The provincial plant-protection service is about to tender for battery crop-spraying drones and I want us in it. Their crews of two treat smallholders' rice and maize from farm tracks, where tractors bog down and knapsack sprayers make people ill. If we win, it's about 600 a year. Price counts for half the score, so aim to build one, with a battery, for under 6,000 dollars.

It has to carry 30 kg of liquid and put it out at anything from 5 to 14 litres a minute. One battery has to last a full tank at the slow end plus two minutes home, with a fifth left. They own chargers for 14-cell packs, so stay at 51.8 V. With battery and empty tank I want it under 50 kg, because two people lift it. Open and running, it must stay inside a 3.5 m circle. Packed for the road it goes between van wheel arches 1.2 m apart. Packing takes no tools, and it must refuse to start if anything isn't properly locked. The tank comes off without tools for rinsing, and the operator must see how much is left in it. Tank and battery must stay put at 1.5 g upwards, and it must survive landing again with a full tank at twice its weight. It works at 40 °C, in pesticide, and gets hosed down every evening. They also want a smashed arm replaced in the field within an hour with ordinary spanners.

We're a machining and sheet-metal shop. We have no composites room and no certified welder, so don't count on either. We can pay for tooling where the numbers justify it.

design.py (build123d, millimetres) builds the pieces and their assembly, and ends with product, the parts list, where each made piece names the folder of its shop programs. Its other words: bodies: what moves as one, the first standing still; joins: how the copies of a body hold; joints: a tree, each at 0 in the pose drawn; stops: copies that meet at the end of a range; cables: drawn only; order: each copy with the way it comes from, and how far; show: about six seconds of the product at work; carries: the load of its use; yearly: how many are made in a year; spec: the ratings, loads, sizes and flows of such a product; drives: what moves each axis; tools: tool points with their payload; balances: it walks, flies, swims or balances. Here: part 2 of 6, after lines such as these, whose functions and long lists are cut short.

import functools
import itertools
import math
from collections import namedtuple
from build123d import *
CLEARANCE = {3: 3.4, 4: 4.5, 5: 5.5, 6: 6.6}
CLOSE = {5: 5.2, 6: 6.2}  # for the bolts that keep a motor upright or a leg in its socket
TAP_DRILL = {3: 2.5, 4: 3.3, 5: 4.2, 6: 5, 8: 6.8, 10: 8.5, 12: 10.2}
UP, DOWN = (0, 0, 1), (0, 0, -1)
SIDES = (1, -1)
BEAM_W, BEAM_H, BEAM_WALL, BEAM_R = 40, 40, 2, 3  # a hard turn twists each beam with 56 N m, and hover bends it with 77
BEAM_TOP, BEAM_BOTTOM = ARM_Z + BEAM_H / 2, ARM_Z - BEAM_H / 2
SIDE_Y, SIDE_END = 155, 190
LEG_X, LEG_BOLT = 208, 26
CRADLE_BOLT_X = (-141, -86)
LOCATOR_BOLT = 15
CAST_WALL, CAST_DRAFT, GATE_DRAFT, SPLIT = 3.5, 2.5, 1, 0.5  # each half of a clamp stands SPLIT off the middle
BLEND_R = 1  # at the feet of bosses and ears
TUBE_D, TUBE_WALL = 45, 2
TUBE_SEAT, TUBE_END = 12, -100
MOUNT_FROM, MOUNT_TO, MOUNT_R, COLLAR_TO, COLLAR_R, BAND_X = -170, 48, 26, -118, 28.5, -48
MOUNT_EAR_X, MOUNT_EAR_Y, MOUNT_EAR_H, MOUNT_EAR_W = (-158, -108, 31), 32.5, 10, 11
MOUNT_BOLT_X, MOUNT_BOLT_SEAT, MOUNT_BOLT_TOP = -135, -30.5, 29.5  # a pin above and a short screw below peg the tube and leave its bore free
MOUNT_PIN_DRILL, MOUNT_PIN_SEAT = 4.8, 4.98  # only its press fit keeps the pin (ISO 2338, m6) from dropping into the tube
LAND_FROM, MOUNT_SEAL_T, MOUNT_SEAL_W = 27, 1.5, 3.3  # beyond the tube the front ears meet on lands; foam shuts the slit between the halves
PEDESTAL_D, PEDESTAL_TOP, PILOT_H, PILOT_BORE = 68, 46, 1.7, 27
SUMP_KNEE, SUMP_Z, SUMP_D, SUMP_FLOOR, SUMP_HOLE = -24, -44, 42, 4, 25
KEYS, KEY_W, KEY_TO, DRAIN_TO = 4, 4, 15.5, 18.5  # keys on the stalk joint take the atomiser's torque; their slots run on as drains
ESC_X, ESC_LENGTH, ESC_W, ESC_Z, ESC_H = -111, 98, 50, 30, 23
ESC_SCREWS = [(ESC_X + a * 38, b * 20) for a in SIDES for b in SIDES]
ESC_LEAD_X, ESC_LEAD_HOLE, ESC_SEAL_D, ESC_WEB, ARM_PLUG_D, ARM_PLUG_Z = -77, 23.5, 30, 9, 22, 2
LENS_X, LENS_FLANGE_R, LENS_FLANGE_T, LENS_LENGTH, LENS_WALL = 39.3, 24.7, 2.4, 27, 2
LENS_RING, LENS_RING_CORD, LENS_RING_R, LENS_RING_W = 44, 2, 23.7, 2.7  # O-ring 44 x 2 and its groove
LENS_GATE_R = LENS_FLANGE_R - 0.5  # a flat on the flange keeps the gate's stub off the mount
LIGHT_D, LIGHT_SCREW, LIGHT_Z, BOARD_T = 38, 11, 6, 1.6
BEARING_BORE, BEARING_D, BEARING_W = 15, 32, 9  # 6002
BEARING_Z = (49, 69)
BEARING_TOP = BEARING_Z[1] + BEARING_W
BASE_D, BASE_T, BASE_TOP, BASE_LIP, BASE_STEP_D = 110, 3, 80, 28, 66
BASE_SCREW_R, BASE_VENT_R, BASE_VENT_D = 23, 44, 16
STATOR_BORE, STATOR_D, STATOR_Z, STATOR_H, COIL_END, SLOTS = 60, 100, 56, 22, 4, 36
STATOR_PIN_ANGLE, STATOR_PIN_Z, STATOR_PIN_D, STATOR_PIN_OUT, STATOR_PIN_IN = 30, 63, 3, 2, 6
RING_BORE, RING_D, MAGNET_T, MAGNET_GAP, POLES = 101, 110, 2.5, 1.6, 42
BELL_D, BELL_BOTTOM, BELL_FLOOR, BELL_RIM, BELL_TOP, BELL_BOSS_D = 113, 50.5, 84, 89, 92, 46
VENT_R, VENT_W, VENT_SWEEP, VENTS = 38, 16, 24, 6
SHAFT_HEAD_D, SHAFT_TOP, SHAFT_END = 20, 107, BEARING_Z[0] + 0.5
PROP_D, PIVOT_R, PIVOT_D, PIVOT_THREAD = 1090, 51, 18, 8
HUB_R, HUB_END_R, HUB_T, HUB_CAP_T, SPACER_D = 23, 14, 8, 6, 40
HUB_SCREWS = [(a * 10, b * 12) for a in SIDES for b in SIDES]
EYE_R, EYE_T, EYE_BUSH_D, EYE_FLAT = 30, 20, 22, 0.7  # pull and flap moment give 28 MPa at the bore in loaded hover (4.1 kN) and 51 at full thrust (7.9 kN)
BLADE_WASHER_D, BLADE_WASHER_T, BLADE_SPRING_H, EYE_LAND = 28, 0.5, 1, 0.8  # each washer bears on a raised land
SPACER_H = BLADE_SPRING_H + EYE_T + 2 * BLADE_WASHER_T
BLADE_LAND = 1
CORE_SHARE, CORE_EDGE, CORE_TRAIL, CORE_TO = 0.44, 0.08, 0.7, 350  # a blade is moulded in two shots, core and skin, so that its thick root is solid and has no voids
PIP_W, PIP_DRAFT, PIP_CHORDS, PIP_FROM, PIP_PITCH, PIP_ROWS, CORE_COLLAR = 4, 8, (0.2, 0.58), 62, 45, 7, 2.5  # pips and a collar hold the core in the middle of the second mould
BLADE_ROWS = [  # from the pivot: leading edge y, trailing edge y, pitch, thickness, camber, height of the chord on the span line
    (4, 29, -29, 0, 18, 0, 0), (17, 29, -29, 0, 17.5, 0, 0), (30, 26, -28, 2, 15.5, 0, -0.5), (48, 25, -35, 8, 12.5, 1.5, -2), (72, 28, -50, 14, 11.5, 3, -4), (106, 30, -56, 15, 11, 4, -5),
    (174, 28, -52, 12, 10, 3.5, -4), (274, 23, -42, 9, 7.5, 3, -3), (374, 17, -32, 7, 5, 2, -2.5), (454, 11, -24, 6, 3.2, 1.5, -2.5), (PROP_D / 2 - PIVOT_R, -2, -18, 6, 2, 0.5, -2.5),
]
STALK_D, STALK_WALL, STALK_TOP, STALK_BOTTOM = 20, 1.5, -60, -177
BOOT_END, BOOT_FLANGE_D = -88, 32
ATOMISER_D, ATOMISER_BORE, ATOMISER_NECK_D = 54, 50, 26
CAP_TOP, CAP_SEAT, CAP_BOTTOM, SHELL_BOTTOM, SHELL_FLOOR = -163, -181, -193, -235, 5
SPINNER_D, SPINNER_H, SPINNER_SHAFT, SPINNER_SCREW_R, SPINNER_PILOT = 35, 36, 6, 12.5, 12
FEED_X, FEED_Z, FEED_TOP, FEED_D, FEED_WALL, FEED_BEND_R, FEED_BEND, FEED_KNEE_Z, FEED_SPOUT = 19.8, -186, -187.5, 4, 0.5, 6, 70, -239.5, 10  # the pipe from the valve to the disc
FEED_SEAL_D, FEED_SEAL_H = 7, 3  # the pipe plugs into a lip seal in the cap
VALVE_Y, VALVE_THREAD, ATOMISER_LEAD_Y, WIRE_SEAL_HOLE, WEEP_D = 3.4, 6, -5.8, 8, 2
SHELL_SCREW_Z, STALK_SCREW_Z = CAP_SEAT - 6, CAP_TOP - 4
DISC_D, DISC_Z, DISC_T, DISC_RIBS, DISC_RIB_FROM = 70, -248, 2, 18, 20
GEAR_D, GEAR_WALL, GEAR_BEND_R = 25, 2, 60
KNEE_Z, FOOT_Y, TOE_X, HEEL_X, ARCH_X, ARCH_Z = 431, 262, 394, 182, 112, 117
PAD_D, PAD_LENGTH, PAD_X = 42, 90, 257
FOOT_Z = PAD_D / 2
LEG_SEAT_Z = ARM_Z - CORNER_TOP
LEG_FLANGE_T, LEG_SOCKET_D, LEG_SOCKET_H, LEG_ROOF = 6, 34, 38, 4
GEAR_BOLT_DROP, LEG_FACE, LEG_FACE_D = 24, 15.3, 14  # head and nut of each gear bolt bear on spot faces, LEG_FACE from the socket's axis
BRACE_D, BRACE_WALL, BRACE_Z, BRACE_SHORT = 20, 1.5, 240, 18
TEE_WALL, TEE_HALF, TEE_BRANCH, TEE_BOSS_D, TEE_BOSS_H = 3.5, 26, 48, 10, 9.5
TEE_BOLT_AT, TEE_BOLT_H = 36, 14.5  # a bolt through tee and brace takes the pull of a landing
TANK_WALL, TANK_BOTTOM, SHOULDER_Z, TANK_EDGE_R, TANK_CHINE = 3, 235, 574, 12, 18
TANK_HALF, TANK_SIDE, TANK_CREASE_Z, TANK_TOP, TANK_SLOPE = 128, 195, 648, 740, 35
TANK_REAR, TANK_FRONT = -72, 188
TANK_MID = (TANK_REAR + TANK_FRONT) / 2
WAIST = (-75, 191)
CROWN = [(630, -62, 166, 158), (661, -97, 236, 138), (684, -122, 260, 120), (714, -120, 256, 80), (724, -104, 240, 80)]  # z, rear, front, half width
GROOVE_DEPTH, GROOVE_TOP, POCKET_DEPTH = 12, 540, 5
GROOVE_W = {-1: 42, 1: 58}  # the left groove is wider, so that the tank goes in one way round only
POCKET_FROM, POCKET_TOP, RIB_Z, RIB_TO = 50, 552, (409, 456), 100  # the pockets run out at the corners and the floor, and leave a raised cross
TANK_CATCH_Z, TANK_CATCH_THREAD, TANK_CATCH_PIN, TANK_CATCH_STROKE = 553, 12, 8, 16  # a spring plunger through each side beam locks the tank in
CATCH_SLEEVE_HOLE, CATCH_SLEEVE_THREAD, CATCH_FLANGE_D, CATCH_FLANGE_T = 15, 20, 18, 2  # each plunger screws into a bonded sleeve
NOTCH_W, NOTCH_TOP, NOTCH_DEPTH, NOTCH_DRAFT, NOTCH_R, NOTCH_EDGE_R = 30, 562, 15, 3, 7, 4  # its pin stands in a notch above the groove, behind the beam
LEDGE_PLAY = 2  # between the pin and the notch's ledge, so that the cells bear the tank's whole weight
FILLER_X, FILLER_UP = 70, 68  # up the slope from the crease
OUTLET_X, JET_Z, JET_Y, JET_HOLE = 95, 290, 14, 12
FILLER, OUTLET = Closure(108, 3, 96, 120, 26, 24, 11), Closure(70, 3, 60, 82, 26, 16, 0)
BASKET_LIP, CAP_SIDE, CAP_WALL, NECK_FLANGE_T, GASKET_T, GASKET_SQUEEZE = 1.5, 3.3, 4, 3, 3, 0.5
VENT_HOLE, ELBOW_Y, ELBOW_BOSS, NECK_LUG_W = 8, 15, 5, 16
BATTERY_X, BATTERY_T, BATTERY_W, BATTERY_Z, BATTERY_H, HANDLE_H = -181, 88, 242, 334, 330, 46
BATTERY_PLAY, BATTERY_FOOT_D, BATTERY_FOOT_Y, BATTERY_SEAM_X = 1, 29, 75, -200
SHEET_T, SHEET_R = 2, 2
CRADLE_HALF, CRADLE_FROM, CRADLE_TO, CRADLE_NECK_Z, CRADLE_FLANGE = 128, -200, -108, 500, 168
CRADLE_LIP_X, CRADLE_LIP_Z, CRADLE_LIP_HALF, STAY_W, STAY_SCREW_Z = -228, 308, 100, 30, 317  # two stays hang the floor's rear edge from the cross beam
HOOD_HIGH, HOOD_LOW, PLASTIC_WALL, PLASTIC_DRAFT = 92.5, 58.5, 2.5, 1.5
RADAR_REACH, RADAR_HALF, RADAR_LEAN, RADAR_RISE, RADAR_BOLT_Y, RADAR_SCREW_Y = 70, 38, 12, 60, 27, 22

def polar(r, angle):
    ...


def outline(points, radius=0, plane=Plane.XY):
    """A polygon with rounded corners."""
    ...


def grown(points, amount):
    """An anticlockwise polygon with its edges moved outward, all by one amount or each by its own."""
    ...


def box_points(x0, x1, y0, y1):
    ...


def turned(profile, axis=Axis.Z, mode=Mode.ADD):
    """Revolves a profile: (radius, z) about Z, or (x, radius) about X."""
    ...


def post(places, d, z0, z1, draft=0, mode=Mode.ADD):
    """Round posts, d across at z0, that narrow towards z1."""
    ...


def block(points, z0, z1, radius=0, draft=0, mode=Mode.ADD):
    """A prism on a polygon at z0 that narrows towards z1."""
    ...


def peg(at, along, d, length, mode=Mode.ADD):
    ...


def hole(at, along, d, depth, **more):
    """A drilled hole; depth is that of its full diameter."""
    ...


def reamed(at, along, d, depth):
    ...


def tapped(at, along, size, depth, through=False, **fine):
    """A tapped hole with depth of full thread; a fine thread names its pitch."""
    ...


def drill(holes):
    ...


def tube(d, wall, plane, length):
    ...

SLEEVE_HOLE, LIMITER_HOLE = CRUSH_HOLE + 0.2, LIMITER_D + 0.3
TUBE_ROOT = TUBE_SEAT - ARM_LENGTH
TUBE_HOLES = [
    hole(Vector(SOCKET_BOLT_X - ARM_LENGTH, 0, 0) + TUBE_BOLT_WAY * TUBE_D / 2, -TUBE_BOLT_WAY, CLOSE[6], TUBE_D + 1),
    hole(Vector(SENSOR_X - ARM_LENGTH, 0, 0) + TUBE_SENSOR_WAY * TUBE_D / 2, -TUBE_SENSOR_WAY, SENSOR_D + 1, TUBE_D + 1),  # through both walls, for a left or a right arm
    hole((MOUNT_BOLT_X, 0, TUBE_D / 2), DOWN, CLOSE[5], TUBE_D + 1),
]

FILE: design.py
def make_arm_tube():
    with BuildPart() as part:
        tube(TUBE_D, TUBE_WALL, Plane.YZ.offset(TUBE_ROOT), TUBE_END - TUBE_ROOT)
        drill(TUBE_HOLES)
    return part.part


# ================================================================ motor mount
MOUNT_EARS = [(x, b * MOUNT_EAR_Y) for x in MOUNT_EAR_X for b in SIDES]
BASE_SCREWS = [polar(BASE_SCREW_R, 45 + 90 * k) for k in range(4)]
MOUNT_STOCK = 0.6
PILOT_D = BEARING_D - 0.1
LENS_RING_X, ESC_SEAT_Z = LENS_X + LENS_FLANGE_T + 0.2, ESC_Z - 2 * SPLIT


def pedestal_r(z):
    return PEDESTAL_D / 2 - abs(z) * math.tan(math.radians(CAST_DRAFT))


@functools.cache
def mount_room(side):
    r, groove = TUBE_D / 2, LENS_FLANGE_R + 0.3
    with BuildPart() as room:
        turned([(MOUNT_FROM - 12, 0), (MOUNT_FROM - 8, r), (TUBE_END, r), (TUBE_END + 1, r - 2), (TUBE_END + 3, r - 2), (TUBE_END + 5, r), (LENS_X - 0.7, r), (LENS_X, groove),
                (LENS_X + LENS_FLANGE_T, groove), (LENS_RING_X, LENS_RING_R), (LENS_RING_X + LENS_RING_W, LENS_RING_R), (LENS_RING_X + LENS_RING_W + 0.4, r), (MOUNT_TO + 8, r), (MOUNT_TO + 12, 0)], Axis.X)
        if side > 0:
            roof = PEDESTAL_TOP - 4
            turned([(0, 0), (pedestal_r(0) - CAST_WALL, 0), (pedestal_r(roof) - CAST_WALL, roof - 1), (pedestal_r(roof) - CAST_WALL - 1, roof), (0, roof)])
        else:
            floor = SUMP_Z + SUMP_FLOOR
            turned([(0, 0), (pedestal_r(0) - CAST_WALL, 0), (pedestal_r(SUMP_KNEE) - CAST_WALL, SUMP_KNEE + 1), (SUMP_D / 2 - 2, floor), (0, floor)])
    return room.part


def mount_sleeve(side):
    """What both halves share: the sleeve with its collar and bands, and the ears for the clamp screws."""
    r = TUBE_D / 2 - 1
    turned([(MOUNT_FROM, 0), (MOUNT_FROM, r), (MOUNT_FROM + 2, COLLAR_R), (COLLAR_TO - 2, COLLAR_R), (COLLAR_TO + 2, MOUNT_R), (BAND_X - 4, MOUNT_R), (BAND_X - 2, MOUNT_R + 1.5), (BAND_X + 2, MOUNT_R + 1.5),
            (BAND_X + 4, MOUNT_R), (LENS_X - 4, MOUNT_R), (LENS_X - 2, MOUNT_R + 2), (MOUNT_TO - 2, MOUNT_R + 2), (MOUNT_TO, r), (MOUNT_TO, 0)], Axis.X)
    reach = MOUNT_EAR_Y + MOUNT_EAR_W / 2
    for x in MOUNT_EAR_X:
        block(box_points(x - MOUNT_EAR_W / 2, x + MOUNT_EAR_W / 2, -reach, reach), 0, side * MOUNT_EAR_H, 3, GATE_DRAFT)


def mount_lands(side):
    x = MOUNT_EAR_X[-1]
    for b in SIDES:
        block(box_points(x - MOUNT_EAR_W / 2 + 0.5, x + MOUNT_EAR_W / 2 - 0.5, *sorted((b * LAND_FROM, b * (MOUNT_EAR_Y + MOUNT_EAR_W / 2 - 0.5)))), side * SPLIT, 0, 2.5)


def key_plan(k, to, width):
    """A key of the stalk joint, or its slot."""
    return [tuple(Vector(p).rotate(Axis.Z, 360 / KEYS * k))[:2] for p in box_points(SUMP_HOLE / 2 - 2, to, -width / 2, width / 2)]


UPPER_MOUNT_HOLES = [
    *[tapped((*p, MOUNT_EAR_H), DOWN, 4, MOUNT_EAR_H, True) for p in MOUNT_EARS],
    *[tapped((*p, ESC_Z), DOWN, 4, 8) for p in ESC_SCREWS],
    hole((MOUNT_BOLT_X, 0, MOUNT_BOLT_TOP), DOWN, MOUNT_PIN_DRILL, 9, ream=MOUNT_PIN_SEAT),
]
PEDESTAL_HOLES = [hole((*p, PEDESTAL_TOP), DOWN, CLEARANCE[5], 5) for p in BASE_SCREWS]
LOWER_MOUNT_HOLES = [
    *[hole((*p, -MOUNT_EAR_H), UP, CLEARANCE[4], MOUNT_EAR_H) for p in MOUNT_EARS],
    tapped((MOUNT_BOLT_X, 0, MOUNT_BOLT_SEAT), UP, 5, -MOUNT_BOLT_SEAT - TUBE_D / 2, True),
]


@functools.cache
def upper_mount_casting():
    top = PEDESTAL_TOP + MOUNT_STOCK
    with BuildPart() as part:
        mount_sleeve(1)
        turned([(0, 0), (pedestal_r(0), 0), (pedestal_r(top), top), (PILOT_D / 2 + 1, top), (PILOT_D / 2 + MOUNT_STOCK, PEDESTAL_TOP + PILOT_H), (0, PEDESTAL_TOP + PILOT_H)])
        fillet(part.edges(Select.NEW), BLEND_R)
        post([(ESC_LEAD_X, 0)], ESC_SEAL_D + 1.5, 15, ESC_SEAT_Z, CAST_DRAFT)
        post(ESC_SCREWS, 10.5, 8, ESC_Z, CAST_DRAFT)
        x, y = ESC_SCREWS[0]
        block(box_points(x - ESC_WEB / 2, x + ESC_WEB / 2, -y, y), 8, ESC_SEAT_Z, 0, CAST_DRAFT)
        post([(MOUNT_BOLT_X, 0)], 13, TUBE_D / 2 - 1, MOUNT_BOLT_TOP, 5)
        fillet(part.edges(Select.NEW), BLEND_R)
        add(mount_room(1), mode=Mode.SUBTRACT)
        post([(0, 0)], PILOT_BORE, top + PILOT_H, PEDESTAL_TOP - 5, 4, Mode.SUBTRACT)
        post([(ESC_LEAD_X, 0)], ESC_LEAD_HOLE, ESC_SEAT_Z, 12, CAST_DRAFT, Mode.SUBTRACT)
        split(bisect_by=Plane.XY.offset(SPLIT))
        mount_lands(1)
    return part.part


def make_upper_mount():
    with BuildPart() as part:
        add(upper_mount_casting())
        turned([(0, PEDESTAL_TOP + 5), (0, PEDESTAL_TOP + PILOT_H), (PILOT_D / 2, PEDESTAL_TOP + PILOT_H), (PILOT_D / 2, PEDESTAL_TOP), (PEDESTAL_D / 2, PEDESTAL_TOP), (PEDESTAL_D / 2, PEDESTAL_TOP + 5)], mode=Mode.SUBTRACT)
        drill(PEDESTAL_HOLES + UPPER_MOUNT_HOLES)
    return part.part


@functools.cache
def lower_mount_casting():
    with BuildPart() as part:
        mount_sleeve(-1)
        turned([(0, 0), (pedestal_r(0), 0), (pedestal_r(SUMP_KNEE), SUMP_KNEE), (SUMP_D / 2, SUMP_Z), (0, SUMP_Z)])
        fillet(part.edges(Select.NEW), BLEND_R)
        post([(MOUNT_BOLT_X, 0)], 13, 1 - TUBE_D / 2, MOUNT_BOLT_SEAT, 5)
        fillet(part.edges(Select.NEW), BLEND_R)
        add(mount_room(-1), mode=Mode.SUBTRACT)
        post([(0, 0)], SUMP_HOLE + 0.6, SUMP_Z, SUMP_Z + SUMP_FLOOR + 1, 4, Mode.SUBTRACT)
        for k in range(KEYS):
            block(key_plan(k, DRAIN_TO, KEY_W + 0.4), SUMP_Z, SUMP_Z + SUMP_FLOOR, 1, CAST_DRAFT, Mode.SUBTRACT)
        split(bisect_by=Plane.XY.offset(-SPLIT), keep=Keep.BOTTOM)
        mount_lands(-1)
    return part.part


def make_lower_mount():
    with BuildPart() as part:
        add(lower_mount_casting())
        drill(LOWER_MOUNT_HOLES)
    return part.part


def round_pedestal(r, y, angle=55):
    """An edge of the mount's seal that leaves the height y along a tangent, and runs round the pedestal at r: x, y and a corner's radius."""
    c, n = polar(1, angle)
    return [(-(r - y * n) / c, y), (0, r / n, r), ((r - y * n) / c, y)]


SEAL_IN, SEAL_ARC, SEAL_END = TUBE_D / 2, PEDESTAL_D / 2 - CAST_WALL, MOUNT_TO - 2
MOUNT_SEAL = [
    (MOUNT_FROM + 1.5, SEAL_IN), *round_pedestal(SEAL_ARC, SEAL_IN), (LENS_X - 1.5, SEAL_IN), (LENS_X - 0.3, LENS_FLANGE_R), (LENS_RING_X, LENS_FLANGE_R), (LENS_RING_X + 0.5, LENS_RING_R), (SEAL_END, LENS_RING_R),
    (SEAL_END, LENS_FLANGE_R + 3), (LENS_X - 2, LENS_FLANGE_R + 3), (LENS_X - 3, SEAL_IN + MOUNT_SEAL_W), *round_pedestal(SEAL_ARC + MOUNT_SEAL_W, SEAL_IN + MOUNT_SEAL_W)[::-1], (MOUNT_FROM + 1.5, SEAL_IN + MOUNT_SEAL_W),
]


def make_mount_seal():
    """Lies on one wall of the lower mount, from the tube to the lens's O-ring, and is squeezed by a third."""
    with BuildPart() as part:
        with BuildSketch() as plan:
            Polygon(*[corner[:2] for corner in MOUNT_SEAL], align=None)
            for x, y, radius in (corner for corner in MOUNT_SEAL if len(corner) > 2):
                fillet(plan.vertices().sort_by_distance((x, y, 0))[0], radius)
        extrude(amount=MOUNT_SEAL_T)
    return part.part


def make_controller_seal():
    with BuildPart() as part:
        tube(ESC_SEAL_D, (ESC_SEAL_D - ESC_LEAD_HOLE) / 2, Plane.XY, MOUNT_SEAL_T)
    return part.part


LIGHT_SCREWS = [(a * LIGHT_SCREW, 0) for a in SIDES]


def lens_body(wall):
    r, top = TUBE_D / 2 - 0.2 - wall, LENS_LENGTH - wall
    with BuildPart() as body:
        post([(0, 0)], 2 * r, 0, top, 3)
        fillet(body.edges().sort_by(Axis.Z)[-1], 12 - wall)
    return body.part


def make_light_lens():
    with BuildPart() as part:
        add(lens_body(0))
        post([(0, 0)], 2 * LENS_FLANGE_R, 0, LENS_FLANGE_T)
        block(box_points(LENS_GATE_R, LENS_FLANGE_R + 1, -LENS_FLANGE_R, LENS_FLANGE_R), 0, LENS_FLANGE_T, mode=Mode.SUBTRACT)
        add(lens_body(LENS_WALL), mode=Mode.SUBTRACT)
        post(LIGHT_SCREWS, 6.4, LENS_LENGTH - LENS_WALL + 0.3, LIGHT_Z + BOARD_T, 1)
        post(LIGHT_SCREWS, 2.4, LIGHT_Z + BOARD_T, LIGHT_Z + BOARD_T + 14, 0.5, Mode.SUBTRACT)
    return part.part


def make_light_board():
    with BuildPart() as part:
        post([(0, 0)], LIGHT_D, 0, BOARD_T)
        post(LIGHT_SCREWS, 3.2, 0, BOARD_T, mode=Mode.SUBTRACT)
    return part.part


# ================================================================ motor
STATOR_SEAT_R, BEARING_SEAT_R = STATOR_BORE / 2 - 0.025, BEARING_D / 2 - 0.005  # the stator is bonded and pinned, so that it can't pinch the upper bearing, a light press fit (K6)
FLOATING_SEAT_R, FLOATING_TO = BEARING_D / 2 + 0.015, BEARING_Z[1] - 1  # the lower bearing slides (G7), and a wave spring under its outer ring preloads both
BASE_OUTSIDE = [(STATOR_BORE / 2 - 0.8, BASE_TOP), (STATOR_SEAT_R, BASE_TOP - 1.5), (STATOR_SEAT_R, STATOR_Z), (BASE_STEP_D / 2, STATOR_Z), (BASE_STEP_D / 2, PEDESTAL_TOP + BASE_T + 1),
                (BASE_STEP_D / 2 + 1, PEDESTAL_TOP + BASE_T), (BASE_D / 2 - 0.5, PEDESTAL_TOP + BASE_T), (BASE_D / 2, PEDESTAL_TOP + BASE_T - 0.5), (BASE_D / 2, PEDESTAL_TOP)]
BASE_INSIDE = [(BEARING_D / 2 + 0.5, PEDESTAL_TOP), (FLOATING_SEAT_R, PEDESTAL_TOP + 0.8), (FLOATING_SEAT_R, FLOATING_TO), (BEARING_SEAT_R, BEARING_Z[1]), (BEARING_SEAT_R, BEARING_TOP), (BASE_LIP / 2, BEARING_TOP), (BASE_LIP / 2, BASE_TOP)]
BASE_HOLES = [
    *[tapped((*p, PEDESTAL_TOP), UP, 5, 10) for p in BASE_SCREWS],
    *[hole((*polar(BASE_VENT_R, 60 * k), PEDESTAL_TOP), UP, BASE_VENT_D, BASE_T + 1) for k in range(6)],
    *[hole((*polar(BASE_SCREW_R, 90 * k), PEDESTAL_TOP), UP, 8, BASE_TOP - PEDESTAL_TOP + 1) for k in range(4)],
]
STATOR_PIN_WAY = Vector(polar(1, STATOR_PIN_ANGLE))
STATOR_PIN_AT = STATOR_PIN_WAY * STATOR_BORE / 2 + Vector(0, 0, STATOR_PIN_Z)
STATOR_PIN_HOLES = [reamed(STATOR_PIN_AT, -STATOR_PIN_WAY, STATOR_PIN_D, STATOR_PIN_IN)]


def make_motor_base():
    with BuildPart() as part:
        turned(BASE_OUTSIDE + BASE_INSIDE)
        drill(BASE_HOLES + STATOR_PIN_HOLES)
    return part.part


SPACER_FROM = BEARING_Z[0] + BEARING_W
SLEEVE_D, SLEEVE_FROM, SLEEVE_TO = BEARING_D - 0.1, SPACER_FROM + 0.5, BEARING_Z[1]


def make_bearing_sleeve():
    """Bonded in under the upper bearing, and clear of the lower one."""
    with BuildPart() as part:
        turned(box_points(BASE_LIP / 2, SLEEVE_D / 2, SLEEVE_FROM, SLEEVE_TO))
    return part.part


SHAFT_R, SHAFT_HEAD_R = BEARING_BORE / 2 - 0.004, SHAFT_HEAD_D / 2 - 0.02  # h5: one screw clamps the inner rings and their spacers against the bell
SHAFT_PROFILE = [(SHAFT_R - 0.5, SHAFT_END), (SHAFT_R, SHAFT_END + 1), (SHAFT_R, BELL_TOP), (SHAFT_HEAD_R, BELL_TOP), (SHAFT_HEAD_R, SHAFT_TOP - 0.8), (SHAFT_HEAD_R - 0.8, SHAFT_TOP)]
SHAFT_HOLES = [tapped((0, 0, SHAFT_END), UP, 6, 12)]


def make_motor_shaft():
    with BuildPart() as part:
        turned([(0, SHAFT_END), *SHAFT_PROFILE, (0, SHAFT_TOP)])
        drill(SHAFT_HOLES)
    return part.part


RING_Z = (STATOR_Z - 1, STATOR_Z + STATOR_H + 1)
BELL_HOLE_R = SHAFT_R - 0.02
BELL_OUTSIDE = [(BELL_BOSS_D / 2, BELL_TOP), (BELL_D / 2 - 2, BELL_RIM), (BELL_D / 2, BELL_RIM - 2), (BELL_D / 2, BELL_BOTTOM)]
BELL_INSIDE = [(RING_D / 2 + 0.4, BELL_BOTTOM), (RING_D / 2 + 0.03, BELL_BOTTOM + 1), (RING_D / 2 + 0.03, RING_Z[1]), (RING_D / 2 - 1.5, RING_Z[1]), (RING_D / 2 - 1.5, BELL_FLOOR),
               (BELL_HOLE_R, BELL_FLOOR), (BELL_HOLE_R, BELL_TOP)]
BELL_HOLES = [tapped((*p, BELL_TOP), DOWN, 5, BELL_TOP - BELL_FLOOR, True) for p in HUB_SCREWS]


def make_rotor_bell():
    with BuildPart() as part:
        turned(BELL_OUTSIDE + BELL_INSIDE)
        with BuildSketch(Plane.XY.offset(BELL_FLOOR - 1)):
            with PolarLocations(0, VENTS):
                SlotArc(Edge.make_three_point_arc(polar(VENT_R, -VENT_SWEEP / 2), (VENT_R, 0), polar(VENT_R, VENT_SWEEP / 2)), VENT_W)
        extrude(amount=BELL_TOP - BELL_FLOOR + 2, mode=Mode.SUBTRACT)
        drill(BELL_HOLES)
    return part.part


# ================================================================ propeller
PIVOTS = [(a * PIVOT_R, 0) for a in SIDES]


def hub_outline():
    """Two round ends joined to the round middle by their tangents."""
    angle = math.degrees(math.acos((HUB_R - HUB_END_R) / PIVOT_R))
    (x0, y0), (x1, y1) = polar(HUB_R, angle), polar(HUB_END_R, angle)
    x1 += PIVOT_R
    with BuildSketch() as plan:
        with BuildLine():
            for a in SIDES:
                ThreePointArc((a * x1, y1), (a * (PIVOT_R + HUB_END_R), 0), (a * x1, -y1))
                ThreePointArc((x0, a * y0), (0, a * HUB_R), (-x0, a * y0))
                for b in SIDES:
                    Line((a * x0, b * y0), (a * x1, b * y1))
        make_face()
    return plan.sketch


def hub_screw_holes(top):
    return [hole((*p, top), DOWN, CLEARANCE[5], top + 1) for p in HUB_SCREWS]


HUB_HOLES = [*hub_screw_holes(HUB_T), reamed((0, 0, HUB_T), DOWN, SHAFT_HEAD_D, HUB_T), *[tapped((*p, HUB_T), DOWN, PIVOT_THREAD, HUB_T, True) for p in PIVOTS]]
HUB_CAP_HOLES = [*hub_screw_holes(HUB_CAP_T), *[hole((*p, HUB_CAP_T), DOWN, PIVOT_THREAD + 0.2, HUB_CAP_T + 1) for p in PIVOTS]]


def make_hub_plate():
    with BuildPart() as part:
        extrude(hub_outline(), HUB_T)
        drill(HUB_HOLES)
    return part.part


def make_hub_cap():
    with BuildPart() as part:
        extrude(hub_outline(), HUB_CAP_T)
        drill(HUB_CAP_HOLES)
    return part.part


def make_hub_spacer():
    with BuildPart() as part:
        turned(box_points(SHAFT_HEAD_D / 2, SPACER_D / 2, 0, SPACER_H))
        drill(hub_screw_holes(SPACER_H))
    return part.part


def blade_stations():
    """Rows at close steps, on curves that pass through the given ones without overshoot."""
    rates = [[(v - u) / (b[0] - a[0]) for u, v in zip(a, b)] for a, b in zip(BLADE_ROWS, BLADE_ROWS[1:])]
    slopes = [rates[0], *([2 * p * q / (p + q) if p * q > 0 else 0 for p, q in zip(a, b)] for a, b in zip(rates, rates[1:])), rates[-1]]
    rows = []
    for a, b, p, q in zip(BLADE_ROWS, BLADE_ROWS[1:], slopes, slopes[1:]):
        span = b[0] - a[0]
        count = math.ceil(span / 26)
        for t in (k / count for k in range(count)):
            rows.append([(1 + 2 * t) * (1 - t) ** 2 * u + t * (1 - t) ** 2 * span * m + t * t * (3 - 2 * t) * v + t * t * (t - 1) * span * n for u, v, m, n in zip(a, b, p, q)])
    return rows + [BLADE_ROWS[-1]]


def blade_section(x, lead, trail, pitch, thick, camber, height, core=False):
    """Oval at the neck and an aerofoil further out, with a narrow land on both edges. The core is an oval on the same camber line."""
    foil = min(max((x - BLADE_ROWS[2][0]) / 50, 0), 1)
    first, last = (CORE_EDGE, (1 - foil) * (1 - CORE_EDGE) + foil * CORE_TRAIL) if core else (0, 1)
    faces = []
    for side in SIDES:
        points = []
        for share in (0, 0.03, 0.12, 0.3, 0.5, 0.7, 0.88, 0.97, 1):
            u, oval = first + (last - first) * share, 2 * math.sqrt(share * (1 - share))
            depth = (min(CORE_SHARE * thick, CORE_EYE_T - 0.4) - BLADE_LAND) * oval if core else (thick - BLADE_LAND) * ((1 - foil) * oval + foil * 3.08 * math.sqrt(u) * (1 - u) ** 1.5)
            y = lead + (trail - lead) * u
            points.append((x, y, height + y * math.tan(math.radians(pitch)) + 4 * camber * u * (1 - u) + side * (BLADE_LAND + depth) / 2))
        faces.append(Edge.make_spline([Vector(p) for p in points], parameters=[0, 0.09, 0.2, 0.36, 0.52, 0.68, 0.83, 0.93, 1]))
    upper, lower = faces
    return Face(Wire([upper, Edge.make_line(upper @ 1, lower @ 1), lower, Edge.make_line(lower @ 0, upper @ 0)]))

CORE_EYE_R, CORE_EYE_T, CORED_BORE, COLLAR_RIM = EYE_R - 3.5, 5.6, EYE_BUSH_D - 1, EYE_BUSH_D / 2 + CORE_COLLAR
CORE_HOLES = [reamed((0, 0, EYE_T / 2), DOWN, EYE_BUSH_D, EYE_T + 1)]


def blade_eye(r, thick):
    turned([(0, -thick / 2), (r - 0.3 - thick / 100, -thick / 2), (r - 0.3, 0), (r - 0.3 - thick / 100, thick / 2), (0, thick / 2)])
    flat = [(-r, -thick / 2), (EYE_FLAT - r + thick / 100, -thick / 2), (EYE_FLAT - r, 0), (EYE_FLAT - r + thick / 100, thick / 2), (-r, thick / 2)]
    extrude(outline(flat, plane=Plane.XZ), r, both=True, mode=Mode.SUBTRACT)  # where the gate is trimmed


def blade_middle(x, u):
    """The point of the camber line at x, a share u of the chord behind the leading edge."""
    a, b = next((a, b) for a, b in itertools.pairwise(blade_stations()) if b[0] >= x)
    _, lead, trail, pitch, _, camber, height = (p + (q - p) * (x - a[0]) / (b[0] - a[0]) for p, q in zip(a, b))
    y = lead + (trail - lead) * u
    return x, y, height + y * math.tan(math.radians(pitch)) + 4 * camber * u * (1 - u)


def blade_pip(at, proud=None):
    """A square pad through the blade, drafted both ways; with proud it ends so far above the blade's faces."""
    x, y, z = at
    with BuildPart(mode=Mode.PRIVATE) as pip:
        for side in SIDES:
            block(box_points(x - PIP_W / 2, x + PIP_W / 2, y - PIP_W / 2, y + PIP_W / 2), z, z + side * EYE_T / 3, 0, PIP_DRAFT)
        for spot, normal in left_blade_whole().find_intersection_points(Axis(at, UP)) if proud is not None else ():
            split(bisect_by=Plane(spot + normal * proud, z_dir=normal), keep=Keep.BOTTOM)
    return pip.part


PIPS = [blade_middle(PIP_FROM + k * PIP_PITCH, u) for k in range(PIP_ROWS) for u in PIP_CHORDS]


@functools.cache
def core_body():
    """The second mould shuts on both faces of the collar round its bore."""
    with BuildPart() as part:
        loft([blade_section(*row, core=True) for row in blade_stations() if row[0] < CORE_TO])
        blade_eye(CORE_EYE_R, CORE_EYE_T)
        turned([(0, -EYE_T / 2), (COLLAR_RIM, -EYE_T / 2), (COLLAR_RIM + 0.4, 0), (COLLAR_RIM, EYE_T / 2), (0, EYE_T / 2)])
    return part.part


@functools.cache
def left_blade_whole():
    land, face = COLLAR_RIM + 1, EYE_T / 2 - EYE_LAND
    with BuildPart() as part:
        loft([blade_section(*row) for row in blade_stations()])
        blade_eye(EYE_R, 2 * face)
        turned([(0, -EYE_T / 2), (land, -EYE_T / 2), (land + 1, -face), (land + 1, face), (land, EYE_T / 2), (0, EYE_T / 2)])
        post([(0, 0)], EYE_BUSH_D, -EYE_T, EYE_T, mode=Mode.SUBTRACT)
    return part.part


@functools.cache
def core_moulding(proud=0):
    """Its pips end in the blade's faces, or stand proud of them until the second mould shuts."""
    with BuildPart() as part:
        add(core_body())
        for at in PIPS:
            add(blade_pip(at, proud))
        for side in SIDES:
            post([(0, 0)], CORED_BORE, side * (EYE_T / 2 + 1), 0, GATE_DRAFT, Mode.SUBTRACT)
    return part.part


@functools.cache
def make_left_blade_core(proud=0):
    with BuildPart() as part:
        add(core_moulding(proud))
        drill(CORE_HOLES)
    return part.part


@functools.cache
def make_left_blade():
    """For a rotor that turns anticlockwise, seen from above. It is thick enough not to flutter below 4900 rpm; blades are weighed, and fitted in balanced pairs."""
    with BuildPart() as part:
        add(left_blade_whole())
        add(core_body(), mode=Mode.SUBTRACT)
        for at in PIPS:
            add(blade_pip(at), mode=Mode.SUBTRACT)
    return part.part


def make_right_blade_core():
    with BuildPart() as part:
        add(mirror(make_left_blade_core(), Plane.XZ, mode=Mode.PRIVATE))
    return part.part


def make_right_blade():
    with BuildPart() as part:
        add(mirror(make_left_blade(), Plane.XZ, mode=Mode.PRIVATE))
    return part.part


# ================================================================ stalk and atomiser
def make_stalk_joint():
    """A keyed rubber sleeve that sits tight in the lower mount like a grommet and lets the stalk give way."""
    floor, bore, neck, bead = SUMP_Z + SUMP_FLOOR, STALK_D / 2 - STALK_WALL, SUMP_HOLE / 2 + 0.4, SUMP_Z + 0.3
    with BuildPart() as part:
        turned([(bore, floor + 3), (BOOT_FLANGE_D / 2, floor + 3), (BOOT_FLANGE_D / 2, floor), (neck, floor), (neck, bead), (neck + 1, bead - 0.3), (neck + 1, SUMP_Z - 2), (neck, SUMP_Z - 7),
                (STALK_D / 2 + 1.5, BOOT_END), (STALK_D / 2 + 0.05, BOOT_END), (STALK_D / 2 + 0.05, STALK_TOP), (bore, STALK_TOP)])
        for k in range(KEYS):
            block(key_plan(k, KEY_TO, KEY_W), floor, SUMP_Z - 1, 1)
    return part.part


STALK_HOLES = [hole((STALK_D / 2, 0, STALK_SCREW_Z), (-1, 0, 0), CLEARANCE[3] - 0.2, STALK_D + 1)]


def make_stalk():
    with BuildPart() as part:
        tube(STALK_D, STALK_WALL, Plane.XY.offset(STALK_BOTTOM), STALK_TOP - STALK_BOTTOM)
        drill(STALK_HOLES)
    return part.part


CAP_SPIGOT_R, FEED_PLUG_SUNK = ATOMISER_BORE / 2 - 0.05, 2
CAP_UPPER = [(ATOMISER_NECK_D / 2 - 0.5, CAP_TOP), (ATOMISER_NECK_D / 2, CAP_TOP - 0.5), (ATOMISER_NECK_D / 2, CAP_TOP - 8), (ATOMISER_D / 2, CAP_SEAT + 3), (ATOMISER_D / 2, CAP_SEAT)]
CAP_LOWER = [(CAP_SPIGOT_R - 0.4, CAP_BOTTOM), (CAP_SPIGOT_R, CAP_BOTTOM + 0.4), (CAP_SPIGOT_R, CAP_SEAT), (ATOMISER_D / 2, CAP_SEAT)]
CAP_SOCKET = [(STALK_D / 2 + 0.6, CAP_TOP), (STALK_D / 2 + 0.15, CAP_TOP - 0.5), (STALK_D / 2 + 0.15, STALK_BOTTOM)]
CAP_HOLES = [
    {**tapped((-CAP_SPIGOT_R, VALVE_Y, FEED_Z), (1, 0, 0), 5, 10), "depth": round(CAP_SPIGOT_R + FEED_X, 1)},  # from the valve to the pipe; a screw plugs its mouth
    tapped((0, VALVE_Y, STALK_BOTTOM), DOWN, 8, VALVE_THREAD + 2),
    hole((FEED_X, VALVE_Y, CAP_BOTTOM), UP, FEED_D + 0.2, FEED_Z - CAP_BOTTOM),
    hole((FEED_X, VALVE_Y, CAP_BOTTOM), UP, FEED_SEAL_D, FEED_SEAL_H),
    hole((0, ATOMISER_LEAD_Y, CAP_BOTTOM), UP, WIRE_SEAL_HOLE, STALK_BOTTOM - CAP_BOTTOM + 1),
    hole((0, -ATOMISER_D / 2, CAP_SEAT + WEEP_D), (0, 1, 0), WEEP_D, ATOMISER_D / 2 + ATOMISER_LEAD_Y - 2),  # drains the stalk, just above the wire seal
    *[tapped((a * ATOMISER_NECK_D / 2, 0, STALK_SCREW_Z), (-a, 0, 0), 3, (ATOMISER_NECK_D - STALK_D) / 2, True) for a in SIDES],
    *[tapped((0, b * CAP_SPIGOT_R, SHELL_SCREW_Z), (0, -b, 0), 3, 7.5) for b in SIDES],
]


def make_atomiser_cap():
    with BuildPart() as part:
        turned([(0, STALK_BOTTOM), *CAP_SOCKET[::-1], *CAP_UPPER, *CAP_LOWER[-2::-1], (0, CAP_BOTTOM)])
        drill(CAP_HOLES)
    return part.part


SPINNER_Z = SHELL_BOTTOM + SHELL_FLOOR
SHELL_OUTSIDE = [(ATOMISER_D / 2, CAP_SEAT), (ATOMISER_D / 2, SHELL_BOTTOM + 1.5), (ATOMISER_D / 2 - 1.5, SHELL_BOTTOM)]
SHELL_INSIDE = [(ATOMISER_BORE / 2, CAP_SEAT), (ATOMISER_BORE / 2, SPINNER_Z), (SPINNER_PILOT / 2, SPINNER_Z), (SPINNER_PILOT / 2, SHELL_BOTTOM)]
SPINNER_SCREWS = [(0, b * SPINNER_SCREW_R) for b in SIDES]
SHELL_HOLES = [
    *[hole((*p, SHELL_BOTTOM), UP, CLEARANCE[3], SHELL_FLOOR + 1) for p in SPINNER_SCREWS],
    hole((FEED_X, VALVE_Y, SHELL_BOTTOM), UP, FEED_D + 0.1, SHELL_FLOOR + 1),
    *[hole((0, b * ATOMISER_D / 2, SHELL_SCREW_Z), (0, -b, 0), CLEARANCE[3], 4) for b in SIDES],
]


def make_atomiser_shell():
    """It keeps the motor dry. With its two screws out it slides off the cap, with motor, pipe and disc."""
    with BuildPart() as part:
        turned(SHELL_OUTSIDE + SHELL_INSIDE[::-1])
        drill(SHELL_HOLES)
    return part.part


FEED_KNEE, FEED_AIM = Vector(FEED_X, VALVE_Y, FEED_KNEE_Z), Vector(0, 0, -1).rotate(Axis.Y, FEED_BEND)
FEED_PATH = [Vector(FEED_X, VALVE_Y, FEED_TOP), FEED_KNEE, FEED_KNEE + FEED_AIM * FEED_SPOUT]


def make_feed_pipe():
    """Bonded into the shell's floor, it leads the liquid past the motor to the disc's hub; about 1 mL stands behind the valve."""
    with BuildPart() as part:
        with BuildLine() as path:
            FilletPolyline(*FEED_PATH, radius=FEED_BEND_R)
        with BuildSketch(Plane(FEED_PATH[0], z_dir=DOWN)):
            Circle(FEED_D / 2)
            Circle(FEED_D / 2 - FEED_WALL, mode=Mode.SUBTRACT)
        sweep(path=path.wire())
    return part.part


DISC_HUB_H, SHAFT_FLAT = 7, 0.6


def make_atomiser_disc():
    with BuildPart() as part:
        post([(0, 0)], DISC_D, 0, DISC_T)
        post([(0, 0)], SPINNER_SHAFT + 5, 0, DISC_HUB_H, 1)
        fillet(part.edges(Select.NEW), BLEND_R)
        with BuildSketch(Plane.XY.offset(DISC_T)):
            with PolarLocations((DISC_RIB_FROM + DISC_D / 2 - 1) / 2, DISC_RIBS):
                SlotOverall(DISC_D / 2 - DISC_RIB_FROM - 1, 1.2)
        extrude(amount=2)
        with BuildSketch(Plane.XY.offset(DISC_T)):  # takes the motor's 6 mm shaft with its flat
            Circle(SPINNER_SHAFT / 2 + 0.03)
            split(bisect_by=Plane.YZ.offset(SPINNER_SHAFT / 2 - SHAFT_FLAT + 0.03), keep=Keep.BOTTOM)
        extrude(amount=DISC_HUB_H, mode=Mode.SUBTRACT)
        post([(0, 0)], CLEARANCE[3], 0, DISC_T, mode=Mode.SUBTRACT)
    return part.part


# ================================================================ landing gear
def splayed(x, z):
    """A point of the left loop, which leans outward below the knee."""
    return Vector(x, SIDE_Y + (FOOT_Y - SIDE_Y) * (KNEE_Z - z) / (KNEE_Z - FOOT_Z), z)


GEAR_HALF = [Vector(LEG_X, SIDE_Y, LEG_SEAT_Z - LEG_ROOF), splayed(LEG_X, KNEE_Z), splayed(TOE_X, FOOT_Z), splayed(HEEL_X, FOOT_Z), splayed(ARCH_X, ARCH_Z)]
GEAR_PATH = GEAR_HALF + [Vector(-p.X, p.Y, p.Z) for p in GEAR_HALF[::-1]]
LEG_WAY = (GEAR_HALF[2] - GEAR_HALF[1]).normalized()
TEE_AT = GEAR_HALF[1] + LEG_WAY * (BRACE_Z - KNEE_Z) / LEG_WAY.Z
TEE_ANGLE = math.degrees(math.asin(LEG_WAY.Y))
BRACE_HALF = round(TEE_AT.Y) - BRACE_SHORT
GEAR_HOLES = [hole((a * LEG_X, SIDE_Y + GEAR_D / 2, LEG_SEAT_Z - GEAR_BOLT_DROP), (0, -1, 0), CLEARANCE[6] + 0.2, GEAR_D + 1) for a in SIDES]


def make_gear_loop():
    with BuildPart() as part:
        with BuildLine() as path:
            FilletPolyline(*GEAR_PATH, radius=GEAR_BEND_R)
        with BuildSketch(Plane(GEAR_PATH[0], z_dir=DOWN)):
            Circle(GEAR_D / 2)
            Circle(GEAR_D / 2 - GEAR_WALL, mode=Mode.SUBTRACT)
        sweep(path=path.wire())
        drill(GEAR_HOLES)
    return part.part


PAD_WALL = (PAD_D - GEAR_D) / 2 + 0.3  # stretched over the tube


def make_foot_pad():
    with BuildPart() as part:
        tube(PAD_D, PAD_WALL, Plane.YZ.offset(-PAD_LENGTH / 2), PAD_LENGTH)
    return part.part


LEG_BORE = GEAR_D + 0.2
LEG_BOLTS = [(a * LEG_BOLT, 0) for a in SIDES]
LEG_SOCKET_HOLES = [*[hole((*p, 0), DOWN, CLEARANCE[6], LEG_FLANGE_T + 1) for p in LEG_BOLTS], hole((0, LEG_SOCKET_D / 2, -GEAR_BOLT_DROP), (0, -1, 0), CLOSE[6], LEG_SOCKET_D + 1)]


@functools.cache
def leg_socket_casting():
    with BuildPart() as part:
        block([(LEG_BOLT + 9, -6), (LEG_BOLT + 9, 6), (6, 20), (-6, 20), (-LEG_BOLT - 9, 6), (-LEG_BOLT - 9, -6), (-6, -20), (6, -20)], 0, -LEG_FLANGE_T, 6, CAST_DRAFT)
        post([(0, 0)], LEG_SOCKET_D, -1, -LEG_SOCKET_H, 1.5)
        fillet(part.edges(Select.NEW), BLEND_R)
        post([(0, 0)], LEG_BORE - 0.6, -LEG_SOCKET_H, -LEG_ROOF - 0.5, 1.5, Mode.SUBTRACT)
    return part.part


def make_leg_socket():
    with BuildPart() as part:
        add(leg_socket_casting())
        post([(0, 0)], LEG_BORE, -LEG_SOCKET_H, -LEG_ROOF, mode=Mode.SUBTRACT)
        for b in SIDES:
            peg((0, b * LEG_FACE, -GEAR_BOLT_DROP), (0, b, 0), LEG_FACE_D, 5, Mode.SUBTRACT)
        drill(LEG_SOCKET_HOLES)
    return part.part


def make_gear_brace():
    with BuildPart() as part:
        tube(BRACE_D, BRACE_WALL, Plane.YZ.offset(-BRACE_HALF), 2 * BRACE_HALF)
        drill(BRACE_HOLES)
    return part.part


TEE_BOLT_WAY = Vector(0, LEG_WAY.Z, LEG_WAY.X).normalized()
BRACE_HOLES = [hole((a * RADAR_BOLT_Y, 0, BRACE_D / 2), DOWN, CLEARANCE[5], BRACE_D + 1) for a in SIDES]
BRACE_HOLES += [hole(Vector(a * (TEE_AT.Y - TEE_BOLT_AT), 0, 0) + TEE_BOLT_WAY * BRACE_D / 2, -TEE_BOLT_WAY, CLEARANCE[4], BRACE_D + 1) for a in SIDES]
TEE_WAY = (*polar(1, 90 + TEE_ANGLE), 0)  # the leg runs down along x, the brace away along this
TEE_SCREWS = [(0, -19), (TEE_WAY[0] * 20 + 17.5, 19.5), (TEE_WAY[0] * 20 - 17.5, 19.5)]
TEE_BOLT = [polar(TEE_BOLT_AT, 90 + TEE_ANGLE)]


def tee_tubes(grow, past):
    """The leg and the brace, thickened by grow; the ends are cones, for draft."""
    with BuildPart() as body:
        r, end = GEAR_D / 2 + grow, TEE_HALF + past
        turned([(-end - 3, 0), (-end, r), (end, r), (end + 3, 0)], Axis.X)
        r, end = BRACE_D / 2 + grow, TEE_BRANCH + past
        revolve(outline([(0, 0), (0, r), (end, r), (end + 3, 0)], plane=Plane((0, 0, 0), x_dir=TEE_WAY, z_dir=(TEE_WAY[1], -TEE_WAY[0], 0))), Axis((0, 0, 0), TEE_WAY))
    return body.part


def tee_half(hole_d):
    with BuildPart() as part:
        add(tee_tubes(TEE_WALL, 0))
        post(TEE_SCREWS, TEE_BOSS_D, 0, TEE_BOSS_H, PLASTIC_DRAFT)
        post(TEE_BOLT, TEE_BOSS_D + 1, BRACE_D / 2 - 1, TEE_BOLT_H, PLASTIC_DRAFT)
        add(tee_tubes(0, 8), mode=Mode.SUBTRACT)
        post(TEE_BOLT, CLEARANCE[4] + 0.1, TEE_BOLT_H, 0, 0.6, Mode.SUBTRACT)
        post(TEE_SCREWS, hole_d, TEE_BOSS_H, 0, 0.6, Mode.SUBTRACT)
        split(bisect_by=Plane.XY.offset(SPLIT))
    return part.part


def make_tee_clamp():
    return tee_half(4.6)


def make_tee_back():
    with BuildPart() as part:
        add(mirror(tee_half(3.5), Plane.XY, mode=Mode.PRIVATE))
    return part.part


# ================================================================ tank
def on_slope(z, sunk=0):
    """Half width, at height z, of the line that lies TANK_EDGE_R and sunk under the tank's sloping top."""
    slope = math.radians(TANK_SLOPE)
    return TANK_SIDE - (z - TANK_CREASE_Z + (TANK_EDGE_R + sunk) / math.cos(slope)) / math.tan(slope)


def tank_blocks():
    """Well, waist and crown, each by the centres of its rounded corners: z, rear, front, half width."""
    r, side = TANK_EDGE_R, TANK_SIDE - TANK_EDGE_R
    crease = TANK_CREASE_Z - r * math.tan(math.radians(45 - TANK_SLOPE / 2))
    well = [(z, TANK_REAR + by, TANK_FRONT - by, TANK_HALF - by) for z, by in ((TANK_BOTTOM + r, r + TANK_CHINE), (TANK_BOTTOM + r + TANK_CHINE, r), (SHOULDER_Z + 30, r))]
    waist = [(SHOULDER_Z + r, *WAIST, on_slope(672)), (SHOULDER_Z + r, WAIST[0] + 18, WAIST[1] - 12, side - 17), (SHOULDER_Z + 2 * r, WAIST[0] + 30, WAIST[1] - 20, side),
             (crease, WAIST[0] + 30, WAIST[1] - 20, side), (672, *WAIST, on_slope(672)), (TANK_TOP - r, *WAIST, on_slope(TANK_TOP - r))]
    crown = [(z, rear, front, min(half, on_slope(z, 3))) for z, rear, front, half in CROWN]
    return well, waist, crown


FILLER_WAY = Vector(0, *polar(1, 90 + TANK_SLOPE))
FILLER_AT = Vector(FILLER_X, -TANK_SIDE, TANK_CREASE_Z) + Vector(0, *polar(FILLER_UP, TANK_SLOPE))
FILLER_PLANE = Plane(FILLER_AT, x_dir=(1, 0, 0), z_dir=FILLER_WAY)
OUTLET_PLANE = Plane((OUTLET_X, 0, TANK_BOTTOM), x_dir=(1, 0, 0), z_dir=DOWN)
TANK_HOLES = [hole((TANK_FRONT, JET_Y, JET_Z), (-1, 0, 0), JET_HOLE, TANK_WALL + 2)]


def neck_hole(size):
    return size.bore + 6


def dent(points, depth, wall, side):
    """A recess with 45 degree flanks in the side of the well; x from the tank's middle, and z."""
    spread = wall * (math.sqrt(2) - 1) + 1
    mouth = Plane.XZ.offset(-side * (TANK_HALF + 1 - wall)).shift_origin((TANK_MID, side * (TANK_HALF + 1 - wall), 0))
    corners = [Vector(p) for p in grown(points, spread)]
    with BuildSketch(mouth) as sketch:
        Polygon(*corners, align=None)
        for a, b, c in zip(corners[-1:] + corners, corners, corners[1:] + corners[:1]):
            fillet(sketch.vertices().sort_by_distance(b)[0], depth + 3 + spread if (b - a).cross(c - b).Z > 0 else 10 - spread)
    with BuildPart(mode=Mode.PRIVATE) as recess:
        extrude(sketch.sketch, side * (depth + 1), taper=45)
        fillet(recess.faces().sort_by(Axis.Y)[-(side < 0)].edges(), 3 + wall)
    add(recess.part, mode=Mode.SUBTRACT)


LEDGE_Z = TANK_CATCH_Z - TANK_CATCH_PIN / 2 - LEDGE_PLAY


def notch(wall, side):
    """A recess for a catch's pin. The groove's end below it is the ramp that pushes the pin back as the tank goes in."""
    mouth = Plane((TANK_MID, side * (TANK_HALF - wall), (LEDGE_Z + NOTCH_TOP) / 2), x_dir=(1, 0, 0), z_dir=(0, -side, 0))
    with BuildPart(mode=Mode.PRIVATE) as recess:
        with BuildSketch(mouth):
            RectangleRounded(NOTCH_W + 2 * wall, NOTCH_TOP - LEDGE_Z + 2 * wall, NOTCH_R + wall)
        extrude(amount=NOTCH_DEPTH, taper=NOTCH_DRAFT)
        fillet(recess.faces().sort_by(Axis(mouth.origin, mouth.z_dir))[-1].edges(), 3 + wall)
    add(recess.part, mode=Mode.SUBTRACT)
    return mouth.origin


POCKET_TO, POCKET_BOTTOM = TANK_FRONT - TANK_MID + 20, TANK_BOTTOM - 20
POCKET = [(POCKET_FROM, POCKET_BOTTOM), (POCKET_TO, POCKET_BOTTOM), (POCKET_TO, POCKET_TOP), (POCKET_FROM, POCKET_TOP), (POCKET_FROM, RIB_Z[1]), (RIB_TO, RIB_Z[1]), (RIB_TO, RIB_Z[0]), (POCKET_FROM, RIB_Z[0])]


@functools.cache
def tank_solid(wall):
    """The tank's outside, or with wall the room in it."""
    with BuildPart() as body:
        for rows in tank_blocks():
            core = ConvexPolyhedron([(x, b * half, z) for z, rear, front, half in rows for x in (rear, front) for b in SIDES], align=None, mode=Mode.PRIVATE)
            add(core.solid().offset_3d(None, TANK_EDGE_R - wall))
        corner = body.edges().filter_by_position(Axis.Z, SHOULDER_Z + wall - 0.01, SHOULDER_Z + wall + 0.01)
        fillet([e for e in corner if abs(e.center().Y) < TANK_HALF + 1 and TANK_REAR - 1 < e.center().X < TANK_FRONT + 1], 1.5 + wall)
        for side in SIDES:
            dent(box_points(-GROOVE_W[side] / 2, GROOVE_W[side] / 2, POCKET_BOTTOM - 20, GROOVE_TOP), GROOVE_DEPTH, wall, side)
            for a in SIDES:
                dent([(a * x, z) for x, z in POCKET[::a]], POCKET_DEPTH, wall, side)
            mouth = notch(wall, side)
            flank = body.faces().filter_by(Plane.XZ).filter_by_position(Axis.Y, mouth.Y - 0.01, mouth.Y + 0.01)[0]
            fillet(flank.inner_wires()[0].edges(), NOTCH_EDGE_R - wall)
    return body.part


def make_tank():
    with BuildPart() as part:
        add(tank_solid(0))
        add(tank_solid(TANK_WALL), mode=Mode.SUBTRACT)
        for plane, size in ((FILLER_PLANE, FILLER), (OUTLET_PLANE, OUTLET)):
            peg(plane.offset(1).origin, -plane.z_dir, neck_hole(size), TANK_WALL + 2, Mode.SUBTRACT)
        drill(TANK_HOLES)
    return part.part


# ================================================================ tank closures, on their wall at z = 0
THREAD_STOCK = 0.4


def cap_levels(size):
    """The cap's rim, the roof inside and its top."""
    roof = size.neck + GASKET_T - GASKET_SQUEEZE
    return NECK_FLANGE_T + 2.5 * size.pitch, roof, roof + CAP_WALL


def closure_thread_ends(size):
    """Where the neck's thread runs out, and where the cap's does."""
    return NECK_FLANGE_T + 1.5 * size.pitch, cap_levels(size)[1] - 1.5 * size.pitch


def cap_minor(size):
    return size.thread - 1.1 * size.pitch


def neck_barrel(size):
    r = size.thread / 2
    return [(r - 2, size.neck), (r - 2, size.neck - 4), (r, size.neck - 5), (r, NECK_FLANGE_T)]


def neck_ring(size, barrel):
    bore, pilot, ledge = size.bore / 2, neck_hole(size) / 2 - 0.2, size.neck - BASKET_LIP
    with BuildPart() as part:
        turned([(bore, ledge), (bore + BASKET_LIP, ledge), (bore + BASKET_LIP, size.neck), *barrel, (size.flange / 2, NECK_FLANGE_T), (size.flange / 2, 0), (pilot, 0), (pilot, -TANK_WALL), (bore + 0.4, -TANK_WALL)])
        for a in SIDES * bool(size.lugs):  # the spin welder drives the neck by them
            block(box_points(*sorted((a * (bore + 4), a * (size.flange / 2 + size.lugs))), -NECK_LUG_W / 2, NECK_LUG_W / 2), 0, NECK_FLANGE_T, 4)
    return part.part


def neck_moulding(size):
    return neck_ring(size, [(r + THREAD_STOCK + 0.015 * (size.neck - z), z) for r, z in neck_barrel(size)])


def neck(size):
    """Spin-welded to the tank."""
    return neck_ring(size, neck_barrel(size))


def make_filler_neck():
    return neck(FILLER)


def make_outlet_neck():
    return neck(OUTLET)


def cap_moulding(size):
    rim, roof, top = cap_levels(size)
    r = size.thread / 2 + CAP_SIDE
    with BuildPart() as part:
        post([(0, 0)], 2 * r, rim, top, 1)
        post([polar(r + 0.5, 360 / size.ribs * k) for k in range(size.ribs)], 3.2, rim, top - 2, 1.5)
        post([(0, 0)], cap_minor(size) - THREAD_STOCK, rim, roof, 1, Mode.SUBTRACT)
    return part.part


def cap_bore(size):
    rim, roof, _ = cap_levels(size)
    post([(0, 0)], cap_minor(size), rim, roof, mode=Mode.SUBTRACT)
    post([(0, 0)], size.thread, rim, closure_thread_ends(size)[1], mode=Mode.SUBTRACT)


def make_filler_cap():
    with BuildPart() as part:
        add(cap_moulding(FILLER))
        cap_bore(FILLER)
        post([(0, 0)], VENT_HOLE, *cap_levels(FILLER)[1:], mode=Mode.SUBTRACT)
    return part.part


ELBOWS = [(8, b * ELBOW_Y) for b in SIDES]
ELBOW_Z = cap_levels(OUTLET)[2] + ELBOW_BOSS
OUTLET_CAP_HOLES = [tapped((*p, ELBOW_Z), DOWN, 12, CAP_WALL + ELBOW_BOSS, True) for p in ELBOWS]


def outlet_cap_moulding():
    roof, top = cap_levels(OUTLET)[1:]
    with BuildPart() as part:
        add(cap_moulding(OUTLET))
        post(ELBOWS, 19, top, ELBOW_Z, 2)
        post(ELBOWS, TAP_DRILL[12] - 0.2, ELBOW_Z, roof, 1, Mode.SUBTRACT)
    return part.part


def make_outlet_cap():
    with BuildPart() as part:
        add(outlet_cap_moulding())
        cap_bore(OUTLET)
        drill(OUTLET_CAP_HOLES)
    return part.part


def gasket_size(size):
    return size.bore - 4, cap_minor(size) + 0.6


def gasket(size):
    bore, d = gasket_size(size)
    with BuildPart() as part:
        tube(d, (d - bore) / 2, Plane.XY, GASKET_T)
    return part.part


def make_filler_gasket():
    return gasket(FILLER)


def make_outlet_gasket():
    return gasket(OUTLET)


LOCATOR_T = 6
LOCATOR_HOLES = [(a * LOCATOR_BOLT, 0) for a in SIDES]


def locator_outline(side):
    """Its nose stands in the tank's groove."""
    wall, nose = TANK_HALF + 1.5 - SIDE_Y, GROOVE_W[side] / 2 - 1
    half = [(nose + 6, BEAM_W / 2 - 3), (nose + 6, wall), (nose, wall), (nose - GROOVE_DEPTH, wall - GROOVE_DEPTH)]
    return outline(half[::-1] + [(-x, y) for x, y in half], 2)


def locator(side):
    with BuildPart() as part:
        extrude(locator_outline(side), LOCATOR_T)
        post(LOCATOR_HOLES, LIMITER_HOLE, 0, LOCATOR_T, mode=Mode.SUBTRACT)
    return part.part


def make_tank_locator():
    return locator(-1)


def make_wide_tank_locator():
    return locator(1)


CATCH_SLEEVE_L, CATCH_SLEEVE_R = BEAM_W + CATCH_FLANGE_T, (CATCH_SLEEVE_HOLE - 0.1) / 2
CATCH_SLEEVE_PROFILE = [(CATCH_SLEEVE_R - 0.5, 0), (CATCH_SLEEVE_R, -0.5), (CATCH_SLEEVE_R, -BEAM_W), (CATCH_FLANGE_D / 2, -BEAM_W), (CATCH_FLANGE_D / 2, -CATCH_SLEEVE_L)]
CATCH_SLEEVE_HOLES = [hole((0, 0, 0), DOWN, TANK_CATCH_THREAD + 0.2, CATCH_SLEEVE_L - CATCH_SLEEVE_THREAD), tapped((0, 0, -CATCH_SLEEVE_L), UP, TANK_CATCH_THREAD, CATCH_SLEEVE_THREAD, True)]


def make_catch_sleeve():
    """Bonded through both webs of a side beam with epoxy, its flange towards the tank; it keeps the plunger's thread off the lines."""
    with BuildPart() as part:
        turned([(0, 0), *CATCH_SLEEVE_PROFILE, (0, -CATCH_SLEEVE_L)])
        drill(CATCH_SLEEVE_HOLES)
    return part.part


# ================================================================ battery bay
CRADLE_TAB = (CRADLE_BOLT_X[0] - 7, CRADLE_BOLT_X[1] + 8)
CRADLE_BOLTS = [(x, b * SIDE_Y) for x in CRADLE_BOLT_X for b in SIDES]
CRADLE_SIDE = [(CRADLE_FROM, 300), (CRADLE_TO, 300), (CRADLE_TO, CRADLE_NECK_Z - 30), (CRADLE_TAB[1], CRADLE_NECK_Z), (CRADLE_TAB[1], 540), (CRADLE_TAB[0], 540), (CRADLE_TAB[0], CRADLE_NECK_Z), (CRADLE_FROM, CRADLE_NECK_Z)]
CRADLE_HALF_LINE = [(CRADLE_FLANGE, BEAM_BOTTOM - SHEET_T / 2), (CRADLE_HALF + SHEET_T / 2, BEAM_BOTTOM - SHEET_T / 2), (CRADLE_HALF + SHEET_T / 2, BATTERY_Z - SHEET_T / 2)]
CRADLE_LINE = CRADLE_HALF_LINE + [(-y, z) for y, z in CRADLE_HALF_LINE[::-1]]
CRADLE_DRAINS, CRADLE_DRAIN_D = [(BATTERY_X + 3, k * BATTERY_FOOT_Y) for k in (-1, 0, 1)], BATTERY_FOOT_D + 4  # the battery's feet hang free in the outer two
CRADLE_LIP_LINE = [(CRADLE_FROM, BATTERY_Z - SHEET_T / 2), (CRADLE_LIP_X, BATTERY_Z - SHEET_T / 2), (CRADLE_LIP_X, CRADLE_LIP_Z)]
